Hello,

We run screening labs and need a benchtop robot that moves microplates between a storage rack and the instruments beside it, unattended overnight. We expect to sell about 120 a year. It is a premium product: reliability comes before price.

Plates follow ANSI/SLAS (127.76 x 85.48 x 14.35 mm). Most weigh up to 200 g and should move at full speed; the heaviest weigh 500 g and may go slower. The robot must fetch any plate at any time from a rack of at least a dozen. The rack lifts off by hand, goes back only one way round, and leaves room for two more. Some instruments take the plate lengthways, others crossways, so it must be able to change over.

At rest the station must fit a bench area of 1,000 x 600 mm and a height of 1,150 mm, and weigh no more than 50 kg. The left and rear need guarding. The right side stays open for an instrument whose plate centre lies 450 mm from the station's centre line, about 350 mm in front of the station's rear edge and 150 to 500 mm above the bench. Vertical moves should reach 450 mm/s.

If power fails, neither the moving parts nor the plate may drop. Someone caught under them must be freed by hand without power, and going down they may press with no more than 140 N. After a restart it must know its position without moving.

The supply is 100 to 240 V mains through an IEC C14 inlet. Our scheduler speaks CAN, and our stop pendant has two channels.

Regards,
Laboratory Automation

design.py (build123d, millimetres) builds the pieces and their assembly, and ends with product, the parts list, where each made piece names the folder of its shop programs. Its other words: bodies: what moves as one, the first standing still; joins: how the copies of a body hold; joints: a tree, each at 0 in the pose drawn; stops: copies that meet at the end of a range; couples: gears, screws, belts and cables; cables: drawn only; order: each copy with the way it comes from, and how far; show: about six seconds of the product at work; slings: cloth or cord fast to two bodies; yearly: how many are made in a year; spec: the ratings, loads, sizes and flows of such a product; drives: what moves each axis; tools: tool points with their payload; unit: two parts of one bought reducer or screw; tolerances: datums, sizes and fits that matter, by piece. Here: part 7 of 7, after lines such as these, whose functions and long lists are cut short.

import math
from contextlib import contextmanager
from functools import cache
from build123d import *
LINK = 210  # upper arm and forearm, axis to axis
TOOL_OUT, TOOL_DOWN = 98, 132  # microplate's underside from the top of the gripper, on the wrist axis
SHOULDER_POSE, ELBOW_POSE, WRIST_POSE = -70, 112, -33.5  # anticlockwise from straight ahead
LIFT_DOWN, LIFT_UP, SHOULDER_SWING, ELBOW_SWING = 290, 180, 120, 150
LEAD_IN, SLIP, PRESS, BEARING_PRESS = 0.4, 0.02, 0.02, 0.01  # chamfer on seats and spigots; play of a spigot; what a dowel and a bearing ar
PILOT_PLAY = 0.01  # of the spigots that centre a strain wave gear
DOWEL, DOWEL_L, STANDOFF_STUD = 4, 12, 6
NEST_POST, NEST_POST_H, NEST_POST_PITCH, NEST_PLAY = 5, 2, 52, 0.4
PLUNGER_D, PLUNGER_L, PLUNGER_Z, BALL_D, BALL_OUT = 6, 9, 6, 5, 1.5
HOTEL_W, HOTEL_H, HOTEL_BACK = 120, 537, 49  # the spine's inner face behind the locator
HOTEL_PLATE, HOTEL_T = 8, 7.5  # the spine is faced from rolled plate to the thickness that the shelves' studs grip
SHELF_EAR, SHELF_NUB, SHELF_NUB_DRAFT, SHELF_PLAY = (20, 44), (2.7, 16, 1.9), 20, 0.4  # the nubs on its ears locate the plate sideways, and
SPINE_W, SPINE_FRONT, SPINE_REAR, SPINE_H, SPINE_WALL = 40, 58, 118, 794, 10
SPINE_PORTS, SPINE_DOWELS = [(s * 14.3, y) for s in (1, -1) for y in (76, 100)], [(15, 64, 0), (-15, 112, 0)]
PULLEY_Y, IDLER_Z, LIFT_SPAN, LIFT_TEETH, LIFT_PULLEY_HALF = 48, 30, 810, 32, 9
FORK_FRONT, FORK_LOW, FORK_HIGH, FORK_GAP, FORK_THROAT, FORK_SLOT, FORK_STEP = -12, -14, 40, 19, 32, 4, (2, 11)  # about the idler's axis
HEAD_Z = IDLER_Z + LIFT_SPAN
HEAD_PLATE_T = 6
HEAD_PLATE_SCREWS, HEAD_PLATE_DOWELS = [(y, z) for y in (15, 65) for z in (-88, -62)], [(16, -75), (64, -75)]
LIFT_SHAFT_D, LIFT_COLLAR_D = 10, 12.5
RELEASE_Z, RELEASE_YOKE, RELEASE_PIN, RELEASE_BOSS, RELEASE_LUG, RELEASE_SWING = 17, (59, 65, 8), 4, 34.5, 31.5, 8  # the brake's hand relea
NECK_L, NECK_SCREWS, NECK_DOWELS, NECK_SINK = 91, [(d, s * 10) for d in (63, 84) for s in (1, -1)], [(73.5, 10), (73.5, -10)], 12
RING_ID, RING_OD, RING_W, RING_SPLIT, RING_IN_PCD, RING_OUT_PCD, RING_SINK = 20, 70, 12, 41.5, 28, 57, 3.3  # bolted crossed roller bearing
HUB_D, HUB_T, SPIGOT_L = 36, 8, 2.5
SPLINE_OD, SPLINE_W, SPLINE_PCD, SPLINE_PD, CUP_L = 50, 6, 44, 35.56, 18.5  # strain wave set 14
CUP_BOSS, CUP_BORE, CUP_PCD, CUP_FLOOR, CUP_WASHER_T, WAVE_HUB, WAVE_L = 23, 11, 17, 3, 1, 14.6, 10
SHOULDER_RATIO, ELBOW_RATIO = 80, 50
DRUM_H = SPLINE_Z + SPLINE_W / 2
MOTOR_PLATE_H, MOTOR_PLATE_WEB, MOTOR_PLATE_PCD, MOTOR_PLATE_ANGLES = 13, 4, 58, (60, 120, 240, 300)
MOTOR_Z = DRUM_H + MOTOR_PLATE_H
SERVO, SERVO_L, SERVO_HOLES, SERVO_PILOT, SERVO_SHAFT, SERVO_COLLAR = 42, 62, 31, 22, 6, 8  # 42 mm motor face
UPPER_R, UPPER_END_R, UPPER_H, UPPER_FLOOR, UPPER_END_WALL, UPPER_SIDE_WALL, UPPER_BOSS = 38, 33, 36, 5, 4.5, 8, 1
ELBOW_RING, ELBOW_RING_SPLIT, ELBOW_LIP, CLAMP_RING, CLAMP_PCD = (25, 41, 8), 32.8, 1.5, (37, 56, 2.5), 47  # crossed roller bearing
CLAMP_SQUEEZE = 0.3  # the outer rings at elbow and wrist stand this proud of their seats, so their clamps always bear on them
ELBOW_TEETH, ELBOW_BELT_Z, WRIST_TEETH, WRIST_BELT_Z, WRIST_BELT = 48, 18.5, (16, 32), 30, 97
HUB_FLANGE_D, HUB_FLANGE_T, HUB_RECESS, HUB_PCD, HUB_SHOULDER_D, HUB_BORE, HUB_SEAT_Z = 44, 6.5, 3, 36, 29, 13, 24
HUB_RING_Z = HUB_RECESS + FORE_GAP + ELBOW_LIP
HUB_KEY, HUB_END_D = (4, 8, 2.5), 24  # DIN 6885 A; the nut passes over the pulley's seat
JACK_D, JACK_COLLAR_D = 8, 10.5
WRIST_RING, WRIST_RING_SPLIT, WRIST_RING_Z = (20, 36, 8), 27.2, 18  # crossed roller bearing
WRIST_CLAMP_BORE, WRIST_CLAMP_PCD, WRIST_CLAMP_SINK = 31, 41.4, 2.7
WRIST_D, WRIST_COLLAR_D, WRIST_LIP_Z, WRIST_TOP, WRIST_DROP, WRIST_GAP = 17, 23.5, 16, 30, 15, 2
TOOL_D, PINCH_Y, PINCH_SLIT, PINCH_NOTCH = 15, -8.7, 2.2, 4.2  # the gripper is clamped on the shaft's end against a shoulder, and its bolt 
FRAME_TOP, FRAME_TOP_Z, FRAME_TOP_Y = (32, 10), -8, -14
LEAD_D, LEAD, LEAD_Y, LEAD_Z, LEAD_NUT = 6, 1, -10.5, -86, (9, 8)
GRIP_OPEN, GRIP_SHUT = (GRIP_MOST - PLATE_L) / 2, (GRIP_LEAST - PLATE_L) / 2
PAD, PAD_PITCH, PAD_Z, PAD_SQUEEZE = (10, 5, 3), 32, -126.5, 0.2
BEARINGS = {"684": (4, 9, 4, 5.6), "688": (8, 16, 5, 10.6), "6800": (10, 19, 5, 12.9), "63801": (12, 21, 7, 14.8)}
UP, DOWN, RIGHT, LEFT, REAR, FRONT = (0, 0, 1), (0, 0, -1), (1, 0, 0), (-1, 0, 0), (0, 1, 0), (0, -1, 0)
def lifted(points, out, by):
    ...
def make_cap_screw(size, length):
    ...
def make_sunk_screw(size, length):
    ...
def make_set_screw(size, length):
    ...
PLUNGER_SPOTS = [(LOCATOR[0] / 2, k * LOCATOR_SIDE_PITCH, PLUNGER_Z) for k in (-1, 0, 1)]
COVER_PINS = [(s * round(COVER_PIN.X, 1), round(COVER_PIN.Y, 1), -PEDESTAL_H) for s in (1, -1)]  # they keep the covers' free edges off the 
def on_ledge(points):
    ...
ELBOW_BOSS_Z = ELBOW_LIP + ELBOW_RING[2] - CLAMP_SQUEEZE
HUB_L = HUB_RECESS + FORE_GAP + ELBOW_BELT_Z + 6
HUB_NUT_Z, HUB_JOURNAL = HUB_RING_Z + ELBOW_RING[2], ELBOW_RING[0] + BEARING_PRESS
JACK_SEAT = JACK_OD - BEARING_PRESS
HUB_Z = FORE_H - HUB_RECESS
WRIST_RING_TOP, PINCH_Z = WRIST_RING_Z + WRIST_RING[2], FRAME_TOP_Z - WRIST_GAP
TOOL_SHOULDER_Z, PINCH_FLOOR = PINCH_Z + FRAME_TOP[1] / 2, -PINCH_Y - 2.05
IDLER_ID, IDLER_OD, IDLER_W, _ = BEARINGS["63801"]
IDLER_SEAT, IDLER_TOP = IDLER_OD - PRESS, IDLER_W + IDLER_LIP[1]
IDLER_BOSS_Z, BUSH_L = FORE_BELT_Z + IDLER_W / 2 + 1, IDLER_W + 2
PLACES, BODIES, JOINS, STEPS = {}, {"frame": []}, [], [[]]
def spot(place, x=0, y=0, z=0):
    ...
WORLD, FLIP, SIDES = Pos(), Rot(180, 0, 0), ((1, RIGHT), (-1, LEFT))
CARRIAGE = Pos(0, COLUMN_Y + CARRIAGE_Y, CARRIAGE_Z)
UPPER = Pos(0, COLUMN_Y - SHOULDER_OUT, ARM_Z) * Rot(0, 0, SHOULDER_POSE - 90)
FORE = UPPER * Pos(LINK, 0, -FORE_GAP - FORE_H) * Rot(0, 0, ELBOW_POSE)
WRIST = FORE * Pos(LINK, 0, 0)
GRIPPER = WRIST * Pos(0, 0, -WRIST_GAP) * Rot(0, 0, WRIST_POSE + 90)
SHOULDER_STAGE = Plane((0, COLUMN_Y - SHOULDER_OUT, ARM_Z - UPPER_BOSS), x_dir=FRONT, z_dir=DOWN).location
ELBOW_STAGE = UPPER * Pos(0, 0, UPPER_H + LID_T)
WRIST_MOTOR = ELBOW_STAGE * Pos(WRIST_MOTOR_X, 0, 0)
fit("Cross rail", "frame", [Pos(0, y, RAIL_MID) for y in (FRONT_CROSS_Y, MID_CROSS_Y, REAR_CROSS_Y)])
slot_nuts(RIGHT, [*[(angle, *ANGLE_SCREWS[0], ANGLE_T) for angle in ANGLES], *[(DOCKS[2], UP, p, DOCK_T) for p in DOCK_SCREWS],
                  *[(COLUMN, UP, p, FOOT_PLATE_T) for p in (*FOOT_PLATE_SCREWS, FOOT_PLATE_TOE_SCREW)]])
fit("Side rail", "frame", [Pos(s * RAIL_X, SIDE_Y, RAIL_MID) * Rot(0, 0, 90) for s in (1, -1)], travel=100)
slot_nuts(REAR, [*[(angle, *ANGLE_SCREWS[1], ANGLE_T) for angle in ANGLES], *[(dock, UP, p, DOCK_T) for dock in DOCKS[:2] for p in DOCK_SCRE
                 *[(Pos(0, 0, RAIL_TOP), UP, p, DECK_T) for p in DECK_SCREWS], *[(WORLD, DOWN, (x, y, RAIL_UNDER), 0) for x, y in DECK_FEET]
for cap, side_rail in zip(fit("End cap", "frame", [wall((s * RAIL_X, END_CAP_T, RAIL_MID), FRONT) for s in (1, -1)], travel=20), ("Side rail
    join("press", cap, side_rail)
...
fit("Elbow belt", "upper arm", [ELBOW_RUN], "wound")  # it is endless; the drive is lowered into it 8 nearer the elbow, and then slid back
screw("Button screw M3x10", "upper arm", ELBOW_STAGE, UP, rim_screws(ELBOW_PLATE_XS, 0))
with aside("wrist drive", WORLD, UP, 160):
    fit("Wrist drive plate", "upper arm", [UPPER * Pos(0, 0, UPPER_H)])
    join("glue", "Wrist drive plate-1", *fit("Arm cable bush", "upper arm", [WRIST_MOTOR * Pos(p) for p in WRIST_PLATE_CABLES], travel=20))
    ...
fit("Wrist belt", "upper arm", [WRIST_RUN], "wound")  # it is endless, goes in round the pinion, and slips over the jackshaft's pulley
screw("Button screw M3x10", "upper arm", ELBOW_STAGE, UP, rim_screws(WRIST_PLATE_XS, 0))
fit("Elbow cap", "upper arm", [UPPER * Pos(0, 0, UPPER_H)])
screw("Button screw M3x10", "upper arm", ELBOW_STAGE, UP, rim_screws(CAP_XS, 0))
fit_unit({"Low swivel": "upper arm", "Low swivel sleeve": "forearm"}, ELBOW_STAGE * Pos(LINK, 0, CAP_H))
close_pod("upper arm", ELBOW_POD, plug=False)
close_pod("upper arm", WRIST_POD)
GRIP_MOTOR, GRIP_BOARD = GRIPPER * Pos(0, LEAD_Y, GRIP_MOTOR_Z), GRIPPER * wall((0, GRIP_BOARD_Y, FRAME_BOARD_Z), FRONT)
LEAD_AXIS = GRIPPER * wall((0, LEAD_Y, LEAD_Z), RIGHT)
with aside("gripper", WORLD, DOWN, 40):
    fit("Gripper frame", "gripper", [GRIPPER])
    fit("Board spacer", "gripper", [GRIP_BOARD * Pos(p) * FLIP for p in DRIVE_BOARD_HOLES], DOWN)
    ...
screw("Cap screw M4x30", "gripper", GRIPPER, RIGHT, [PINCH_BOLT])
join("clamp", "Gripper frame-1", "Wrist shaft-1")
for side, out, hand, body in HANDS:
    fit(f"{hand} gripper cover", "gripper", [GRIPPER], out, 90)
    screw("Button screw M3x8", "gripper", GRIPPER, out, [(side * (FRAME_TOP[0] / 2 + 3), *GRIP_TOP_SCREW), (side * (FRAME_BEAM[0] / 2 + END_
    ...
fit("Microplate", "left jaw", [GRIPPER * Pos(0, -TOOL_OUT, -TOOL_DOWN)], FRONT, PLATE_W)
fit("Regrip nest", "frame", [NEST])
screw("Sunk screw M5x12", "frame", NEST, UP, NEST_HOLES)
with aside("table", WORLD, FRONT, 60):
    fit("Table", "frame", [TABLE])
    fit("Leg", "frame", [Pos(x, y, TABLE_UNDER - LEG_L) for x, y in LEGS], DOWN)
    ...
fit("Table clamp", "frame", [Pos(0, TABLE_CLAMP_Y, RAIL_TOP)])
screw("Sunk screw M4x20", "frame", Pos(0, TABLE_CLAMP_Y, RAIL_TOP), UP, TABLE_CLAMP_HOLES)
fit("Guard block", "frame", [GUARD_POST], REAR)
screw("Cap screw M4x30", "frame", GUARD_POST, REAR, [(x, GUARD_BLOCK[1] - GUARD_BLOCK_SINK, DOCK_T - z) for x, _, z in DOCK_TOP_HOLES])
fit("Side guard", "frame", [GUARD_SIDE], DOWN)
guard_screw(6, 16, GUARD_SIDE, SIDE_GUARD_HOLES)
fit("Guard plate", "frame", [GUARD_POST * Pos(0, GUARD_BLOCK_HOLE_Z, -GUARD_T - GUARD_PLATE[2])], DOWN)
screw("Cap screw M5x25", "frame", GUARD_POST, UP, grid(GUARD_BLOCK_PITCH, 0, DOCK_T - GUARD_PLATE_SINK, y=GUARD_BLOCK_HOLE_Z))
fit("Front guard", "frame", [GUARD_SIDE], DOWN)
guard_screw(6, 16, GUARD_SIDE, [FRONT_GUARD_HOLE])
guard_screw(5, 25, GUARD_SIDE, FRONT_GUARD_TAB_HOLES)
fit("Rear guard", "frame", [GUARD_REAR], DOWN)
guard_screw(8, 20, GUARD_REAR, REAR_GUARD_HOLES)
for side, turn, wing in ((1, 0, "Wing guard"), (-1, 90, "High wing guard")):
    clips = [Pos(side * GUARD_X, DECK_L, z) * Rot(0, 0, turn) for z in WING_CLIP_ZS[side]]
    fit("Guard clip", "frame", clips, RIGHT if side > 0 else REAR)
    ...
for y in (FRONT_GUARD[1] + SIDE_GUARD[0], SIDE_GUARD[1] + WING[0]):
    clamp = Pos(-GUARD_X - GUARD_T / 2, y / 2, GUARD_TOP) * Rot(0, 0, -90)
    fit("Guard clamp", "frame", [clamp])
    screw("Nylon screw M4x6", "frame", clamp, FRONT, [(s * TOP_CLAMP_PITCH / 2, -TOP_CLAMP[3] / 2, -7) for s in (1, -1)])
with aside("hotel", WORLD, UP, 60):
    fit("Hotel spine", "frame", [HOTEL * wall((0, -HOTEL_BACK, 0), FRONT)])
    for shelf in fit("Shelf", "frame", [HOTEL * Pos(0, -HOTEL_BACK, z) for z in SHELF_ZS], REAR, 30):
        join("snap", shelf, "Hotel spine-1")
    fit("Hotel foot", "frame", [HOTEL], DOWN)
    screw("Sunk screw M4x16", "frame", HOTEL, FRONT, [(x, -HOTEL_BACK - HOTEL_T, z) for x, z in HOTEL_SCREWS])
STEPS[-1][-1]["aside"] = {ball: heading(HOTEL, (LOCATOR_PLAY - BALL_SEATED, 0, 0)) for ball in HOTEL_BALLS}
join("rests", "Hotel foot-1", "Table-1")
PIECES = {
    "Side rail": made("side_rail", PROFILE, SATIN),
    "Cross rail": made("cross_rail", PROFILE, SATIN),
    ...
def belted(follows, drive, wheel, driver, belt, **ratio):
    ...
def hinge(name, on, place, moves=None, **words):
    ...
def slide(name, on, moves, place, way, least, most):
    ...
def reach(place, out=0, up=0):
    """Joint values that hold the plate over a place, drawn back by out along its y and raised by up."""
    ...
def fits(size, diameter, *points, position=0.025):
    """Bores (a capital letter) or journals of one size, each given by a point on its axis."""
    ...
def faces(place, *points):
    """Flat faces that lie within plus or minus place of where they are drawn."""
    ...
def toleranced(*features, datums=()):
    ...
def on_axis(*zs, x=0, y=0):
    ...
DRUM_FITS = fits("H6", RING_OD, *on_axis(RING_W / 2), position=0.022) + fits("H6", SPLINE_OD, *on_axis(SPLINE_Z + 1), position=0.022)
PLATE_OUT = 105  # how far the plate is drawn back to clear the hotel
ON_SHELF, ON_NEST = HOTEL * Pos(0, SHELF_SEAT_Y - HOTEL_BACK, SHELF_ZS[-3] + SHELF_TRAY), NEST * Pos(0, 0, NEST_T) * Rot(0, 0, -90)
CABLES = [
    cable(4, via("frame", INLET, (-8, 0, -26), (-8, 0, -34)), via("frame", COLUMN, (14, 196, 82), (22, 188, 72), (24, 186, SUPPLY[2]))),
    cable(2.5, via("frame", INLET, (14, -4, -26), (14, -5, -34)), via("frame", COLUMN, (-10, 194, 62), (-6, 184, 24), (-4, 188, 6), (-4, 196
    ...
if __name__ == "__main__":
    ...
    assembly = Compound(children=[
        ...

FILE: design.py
        *[place * make_cap_screw(5, 25) for place in PLACES["Cap screw M5x25"]],  # Cap screw M5x25
        *[place * make_cap_screw(5, 40) for place in PLACES["Cap screw M5x40"]],  # Cap screw M5x40
        *[place * make_cap_screw(6, 16) for place in PLACES["Cap screw M6x16"]],  # Cap screw M6x16
        *[place * make_cap_screw(6, 20) for place in PLACES["Cap screw M6x20"]],  # Cap screw M6x20
        *[place * make_cap_screw(6, 25) for place in PLACES["Cap screw M6x25"]],  # Cap screw M6x25
        *[place * make_cap_screw(8, 60) for place in PLACES["Cap screw M8x60"]],  # Cap screw M8x60
        *[place * make_set_screw(3, 3) for place in PLACES["Set screw M3x3"]],  # Set screw M3x3
        *[place * make_set_screw(3, 4) for place in PLACES["Set screw M3x4"]],  # Set screw M3x4
        *[place * make_set_screw(4, 5) for place in PLACES["Set screw M4x5"]],  # Set screw M4x5
        *[place * make_set_screw(4, 6) for place in PLACES["Set screw M4x6"]],  # Set screw M4x6
        *[place * make_set_screw(4, 8) for place in PLACES["Set screw M4x8"]],  # Set screw M4x8
        *[place * make_set_screw(4, 16) for place in PLACES["Set screw M4x16"]],  # Set screw M4x16
        *[place * make_sunk_screw(3, 8) for place in PLACES["Sunk screw M3x8"]],  # Sunk screw M3x8
        *[place * make_sunk_screw(3, 10) for place in PLACES["Sunk screw M3x10"]],  # Sunk screw M3x10
        *[place * make_sunk_screw(3, 12) for place in PLACES["Sunk screw M3x12"]],  # Sunk screw M3x12
        *[place * make_sunk_screw(4, 16) for place in PLACES["Sunk screw M4x16"]],  # Sunk screw M4x16
        *[place * make_sunk_screw(4, 18) for place in PLACES["Sunk screw M4x18"]],  # Sunk screw M4x18
        *[place * make_sunk_screw(4, 20) for place in PLACES["Sunk screw M4x20"]],  # Sunk screw M4x20
        *[place * make_sunk_screw(5, 12) for place in PLACES["Sunk screw M5x12"]],  # Sunk screw M5x12
        *[place * make_sunk_screw(6, 16) for place in PLACES["Sunk screw M6x16"]],  # Sunk screw M6x16
    ])

product = {
    "name": "Benchtop plate handling robot",
    "yearly": 120,
    "pieces": PIECES,
    "bodies": BODIES,
    "joins": JOINS,
    # Each range is that of one axis by itself; within them the host plans paths that keep the arm off column, guards and hotel
    # The front and right are open, and the scanner that must watch them is still missing; going down, the lift's drive limits its current so that the arm presses with less than 140 N.
    "joints": [
        slide("lift", "frame", "carriage", CARRIAGE, UP, -LIFT_DOWN, LIFT_UP),
        hinge("shoulder", "carriage", UPPER, "upper arm", range=[-SHOULDER_SWING - SHOULDER_POSE, SHOULDER_SWING - SHOULDER_POSE]),
        hinge("elbow", "upper arm", FORE, "forearm", range=[-ELBOW_SWING - ELBOW_POSE, ELBOW_SWING - ELBOW_POSE]),
        hinge("wrist", "forearm", WRIST, "gripper"),
        slide("grip", "gripper", "right jaw", LEAD_AXIS, UP, GRIP_SHUT, GRIP_OPEN),
        slide("left jaw", "gripper", "left jaw", LEAD_AXIS, DOWN, GRIP_SHUT, GRIP_OPEN),
        hinge("lift shaft", "frame", LIFT_PULLEY),
        hinge("lift idler", "frame", LIFT_IDLER),
        hinge("lift rotor", "frame", LIFT_PINION),
        hinge("brake lever", "frame", BRAKE_LEVER * Rot(-90, 0, 0), range=[0, RELEASE_SWING], holds_by="hand"),
        hinge("shoulder rotor", "carriage", SHOULDER_STAGE * Pos(0, 0, MOTOR_Z) * FLIP),
        hinge("elbow pulley", "upper arm", ELBOW_STAGE),
        hinge("elbow rotor", "upper arm", ELBOW_STAGE * Pos(0, 0, MOTOR_Z)),
        hinge("jackshaft", "forearm", HUB),
        hinge("tensioner", "forearm", FORE_IDLER),
        hinge("wrist rotor", "upper arm", WRIST_MOTOR),
        hinge("lead screw", "gripper", LEAD_AXIS),
        hinge("grip rotor", "gripper", GRIP_MOTOR),
    ],
    # The buffers of lift, shoulder and elbow stand past the ends of their ranges, and are met only on an overrun.
    "stops": [
        {"joint": "grip", "at": GRIP_OPEN, "between": ["Right jaw-1", "Right end plate-1"]},
        {"joint": "grip", "at": GRIP_SHUT, "between": ["Right jaw-1", "Left jaw-1"]},  # with no plate between the fingers
        *[{"joint": "brake lever", "at": end, "between": ["Lift brake lever-1", "Lift brake-1"]} for end in (0, RELEASE_SWING)],
    ],
    "couples": [
        belted("lift shaft", "lift", "Lift pulley-1", "Belt clamp-1", "Lift belt", ratio=-360 / (5 * LIFT_TEETH)),
        belted("lift idler", "lift shaft", "Lift idler-1", "Lift pulley-1", "Lift belt", ratio=1),
        belted("lift rotor", "lift shaft", "Lift pinion-1", "Lift wheel-1", "Lift stage belt"),
        {"follows": "shoulder rotor", "drive": "shoulder", "ratio": -SHOULDER_RATIO, "between": ["Shoulder wave generator-1", "Shoulder flexspline-1"], "unit": True},
        belted("elbow pulley", "elbow", "Elbow drive pulley-1", "Elbow pulley-1", "Elbow belt", ratio=1),
        {"follows": "elbow rotor", "drive": "elbow pulley", "ratio": -ELBOW_RATIO, "between": ["Elbow wave generator-1", "Elbow flexspline-1"], "unit": True},
        belted("jackshaft", "wrist", "Jackshaft pulley-1", "Wrist pulley-1", "Forearm belt", ratio=1),
        belted("tensioner", "wrist", "Idler wheel-1", "Wrist pulley-1", "Forearm belt", crossed=True),  # it runs on the belt's back
        belted("wrist rotor", "jackshaft", "Wrist pinion-1", "Jackshaft pulley-2", "Wrist belt", ratio=WRIST_TEETH[1] / WRIST_TEETH[0]),  # the elbow's turn adds to it
        {"follows": "lead screw", "drive": "grip", "ratio": -360 / LEAD, "between": ["Lead screw-1", "Right lead nut-1"], "unit": True},
        {"follows": "left jaw", "drive": "lead screw", "ratio": -LEAD / 360, "between": ["Left lead nut-1", "Lead screw-1"], "unit": True},
        {"follows": "grip rotor", "drive": "lead screw", "ratio": -1, "between": ["Motor mitre gear-1", "Screw mitre gear-1"]},
    ],
    "slings": [["Energy chain-1", "frame", "carriage"]],  # a chain of links that rolls in its bend
    "drives": [
        {"joint": "lift", "by": ["Lift motor-1", "Lift motor rotor-1"], "rated": 120, "peak": 220, "speed": 450, "brake": True},
        {"joint": "shoulder", "by": ["Servo-1", "Servo rotor-1"], "rated": 7.5, "peak": 15, "speed": 150},
        {"joint": "elbow", "by": ["Servo-2", "Servo rotor-2"], "rated": 2.2, "peak": 4, "speed": 220},
        {"joint": "wrist", "by": ["Wrist gearmotor-1", "Wrist gearmotor shaft-1"], "rated": 0.6, "peak": 1, "speed": 360, "with": "elbow"},
        {"joint": "grip", "by": ["Grip gearmotor-1", "Grip gearmotor shaft-1"], "rated": 24, "peak": 40, "speed": 20},
    ],
    "cables": CABLES,
    "tools": [{"on": "Finger-1", "at": spot(GRIPPER, 0, -TOOL_OUT, PAD_Z), "payload_kg": 0.5}],
    "order": STEPS[0],
    "show": [
        {"light": True, "seconds": 0.2},
        {"move": reach(ON_SHELF, PLATE_OUT, 5), "seconds": 0.8},
        {"move": reach(ON_SHELF, 50, 5), "seconds": 0.3},
        {"move": reach(ON_SHELF, 0, 5), "seconds": 0.3},
        {"move": reach(ON_SHELF, 0, SHELF_NUB[2] + 0.3), "seconds": 0.1},
        {"move": {"grip": GRIP_OPEN}, "seconds": 0.2},
        {"move": {"grip": 0}, "seconds": 0.2},
        {"move": reach(ON_SHELF, 0, 5), "seconds": 0.1},
        {"move": reach(ON_SHELF, 50, 5), "seconds": 0.3},
        {"move": reach(ON_SHELF, PLATE_OUT, 5), "seconds": 0.3},
        {"move": reach(ON_NEST, 0, 90), "seconds": 1.2},
        {"move": reach(ON_NEST, 0, NEST_POST_H + 0.3), "seconds": 0.4},
        {"move": {"grip": GRIP_OPEN}, "seconds": 0.2},
        {"move": {"grip": 0}, "seconds": 0.2},
        {"move": reach(ON_NEST, 0, 90), "seconds": 0.4},
        {"move": {"lift": 0, "shoulder": 0, "elbow": 0, "wrist": 0}, "seconds": 1},
    ],
    "tolerances": {
        "Foot plate": toleranced(fits("H6", DOWEL - PRESS, *lifted(SPINE_DOWELS + COVER_PINS, DOWN, 3))),
        "Spine": toleranced(fits("H6", DOWEL - PRESS, *[(SPINE_W / 2 - 3, PULLEY_Y + y, HEAD_Z + z) for y, z in HEAD_PLATE_DOWELS]), fits("H7", DOWEL + SLIP, *lifted(SPINE_DOWELS, UP, 3))),
        **{f"{name} head plate": toleranced(fits("H7", DOWEL + SLIP, *[(y, z, HEAD_PLATE_T / 2) for y, z in HEAD_PLATE_DOWELS]), fits("H6", BEARINGS["6800"][1] - BEARING_PRESS, (0, 0, HEAD_PLATE_T / 2)))
           for name in ("Motor", "Far")},
        "Lift shaft": toleranced(fits("h6", LIFT_SHAFT_D, *on_axis(-SPINE_W / 2 - 2, SPINE_W / 2 + 2))),
        "Idler fork": toleranced(fits("H7", JACK_D, (FORK_GAP / 2 + 2, 0, 0))),
        "Idler axle": toleranced(fits("h6", JACK_D - SLIP, (0, 0, 0))),
        "Carriage": toleranced(fits("H6", DOWEL - PRESS, *lifted(on_ledge(NECK_DOWELS), DOWN, 3))),
        "Shoulder drum": toleranced(DRUM_FITS, fits("H7", DOWEL + SLIP, *[(-d, y, DRUM_H - 3) for d, y in NECK_DOWELS])),
        "Elbow drum": toleranced(DRUM_FITS),
        "Output hub": toleranced(fits("h6", RING_ID - PILOT_PLAY, *on_axis(-1), position=0.02), fits("h6", CUP_BORE - PILOT_PLAY, *on_axis(HUB_T + 1), position=0.02)),
        "Motor plate": toleranced(fits("H6", SPLINE_OD, *on_axis(2), position=0.02), fits("H6", SERVO_PILOT, *on_axis(MOTOR_PLATE_H - 2), position=0.02)),
        "Upper arm": toleranced(fits("h8", RING_ID - PILOT_PLAY, *on_axis(-UPPER_BOSS - 1), position=0.05), fits("H6", ELBOW_RING[1], *on_axis(ELBOW_LIP + 4, x=LINK), position=0.05),
                                faces(0.05, (LINK + ELBOW_RING[1] / 2 - 1, 0, ELBOW_LIP), (LINK, CLAMP_PCD / 2, ELBOW_BOSS_Z))),
        "Elbow hub": toleranced(fits("h6", HUB_JOURNAL, *on_axis(HUB_RING_Z + 4)), fits("h7", HUB_END_D, *on_axis(HUB_L - 1)), fits("h7", HUB_FLANGE_D - SLIP, *on_axis(2)), fits("H6", JACK_SEAT, *on_axis(2, HUB_L - 2))),
        "Jackshaft": toleranced(fits("h6", JACK_D, *on_axis(HUB_Z + 2))),
        "Forearm": toleranced(fits("H7", HUB_FLANGE_D, *on_axis(HUB_Z + 1), position=0.05), fits("H6", WRIST_RING[1], *on_axis(WRIST_RING_Z + 4, x=LINK), position=0.05),
                              faces(0.05, (LINK + WRIST_RING[1] / 2 - 1, 0, WRIST_RING_Z), (LINK, WRIST_CLAMP_PCD / 2, WRIST_RING_TOP - CLAMP_SQUEEZE))),
        "Wrist shaft": toleranced(fits("h6", WRIST_RING[0] + BEARING_PRESS, *on_axis(WRIST_RING_Z + 4)), fits("h6", WRIST_D, *on_axis(0)), fits("h6", TOOL_D - SLIP, *on_axis(TOOL_SHOULDER_Z - 1))),
        "Eccentric bush": toleranced(fits("h6", IDLER_ID + BEARING_PRESS, *on_axis(-BUSH_L / 2))),
        "Idler wheel": toleranced(fits("H6", IDLER_SEAT, *on_axis(IDLER_W / 2))),
        "Gripper frame": toleranced(fits("H7", TOOL_D, *on_axis(FRAME_TOP_Z + 3), position=0.1)),
        **{f"{name} end plate": toleranced(fits("H6", BEARINGS["684"][1] - BEARING_PRESS, (side * LEAD_Y, LEAD_Z, 2), position=0.05)) for side, name in ((1, "Right"), (-1, "Left"))},
        "Hotel spine": toleranced(faces(0.05, (0, HOTEL_H / 2, HOTEL_T)), datums=[(0, HOTEL_H / 2, 0)]),
        "Locator": toleranced(fits("H7", PLUNGER_D, *lifted(PLUNGER_SPOTS, LEFT, 4), position=0.1)),
    },
    "spec": {"grams": 45400, "volts": 230, "watts": 275},
}
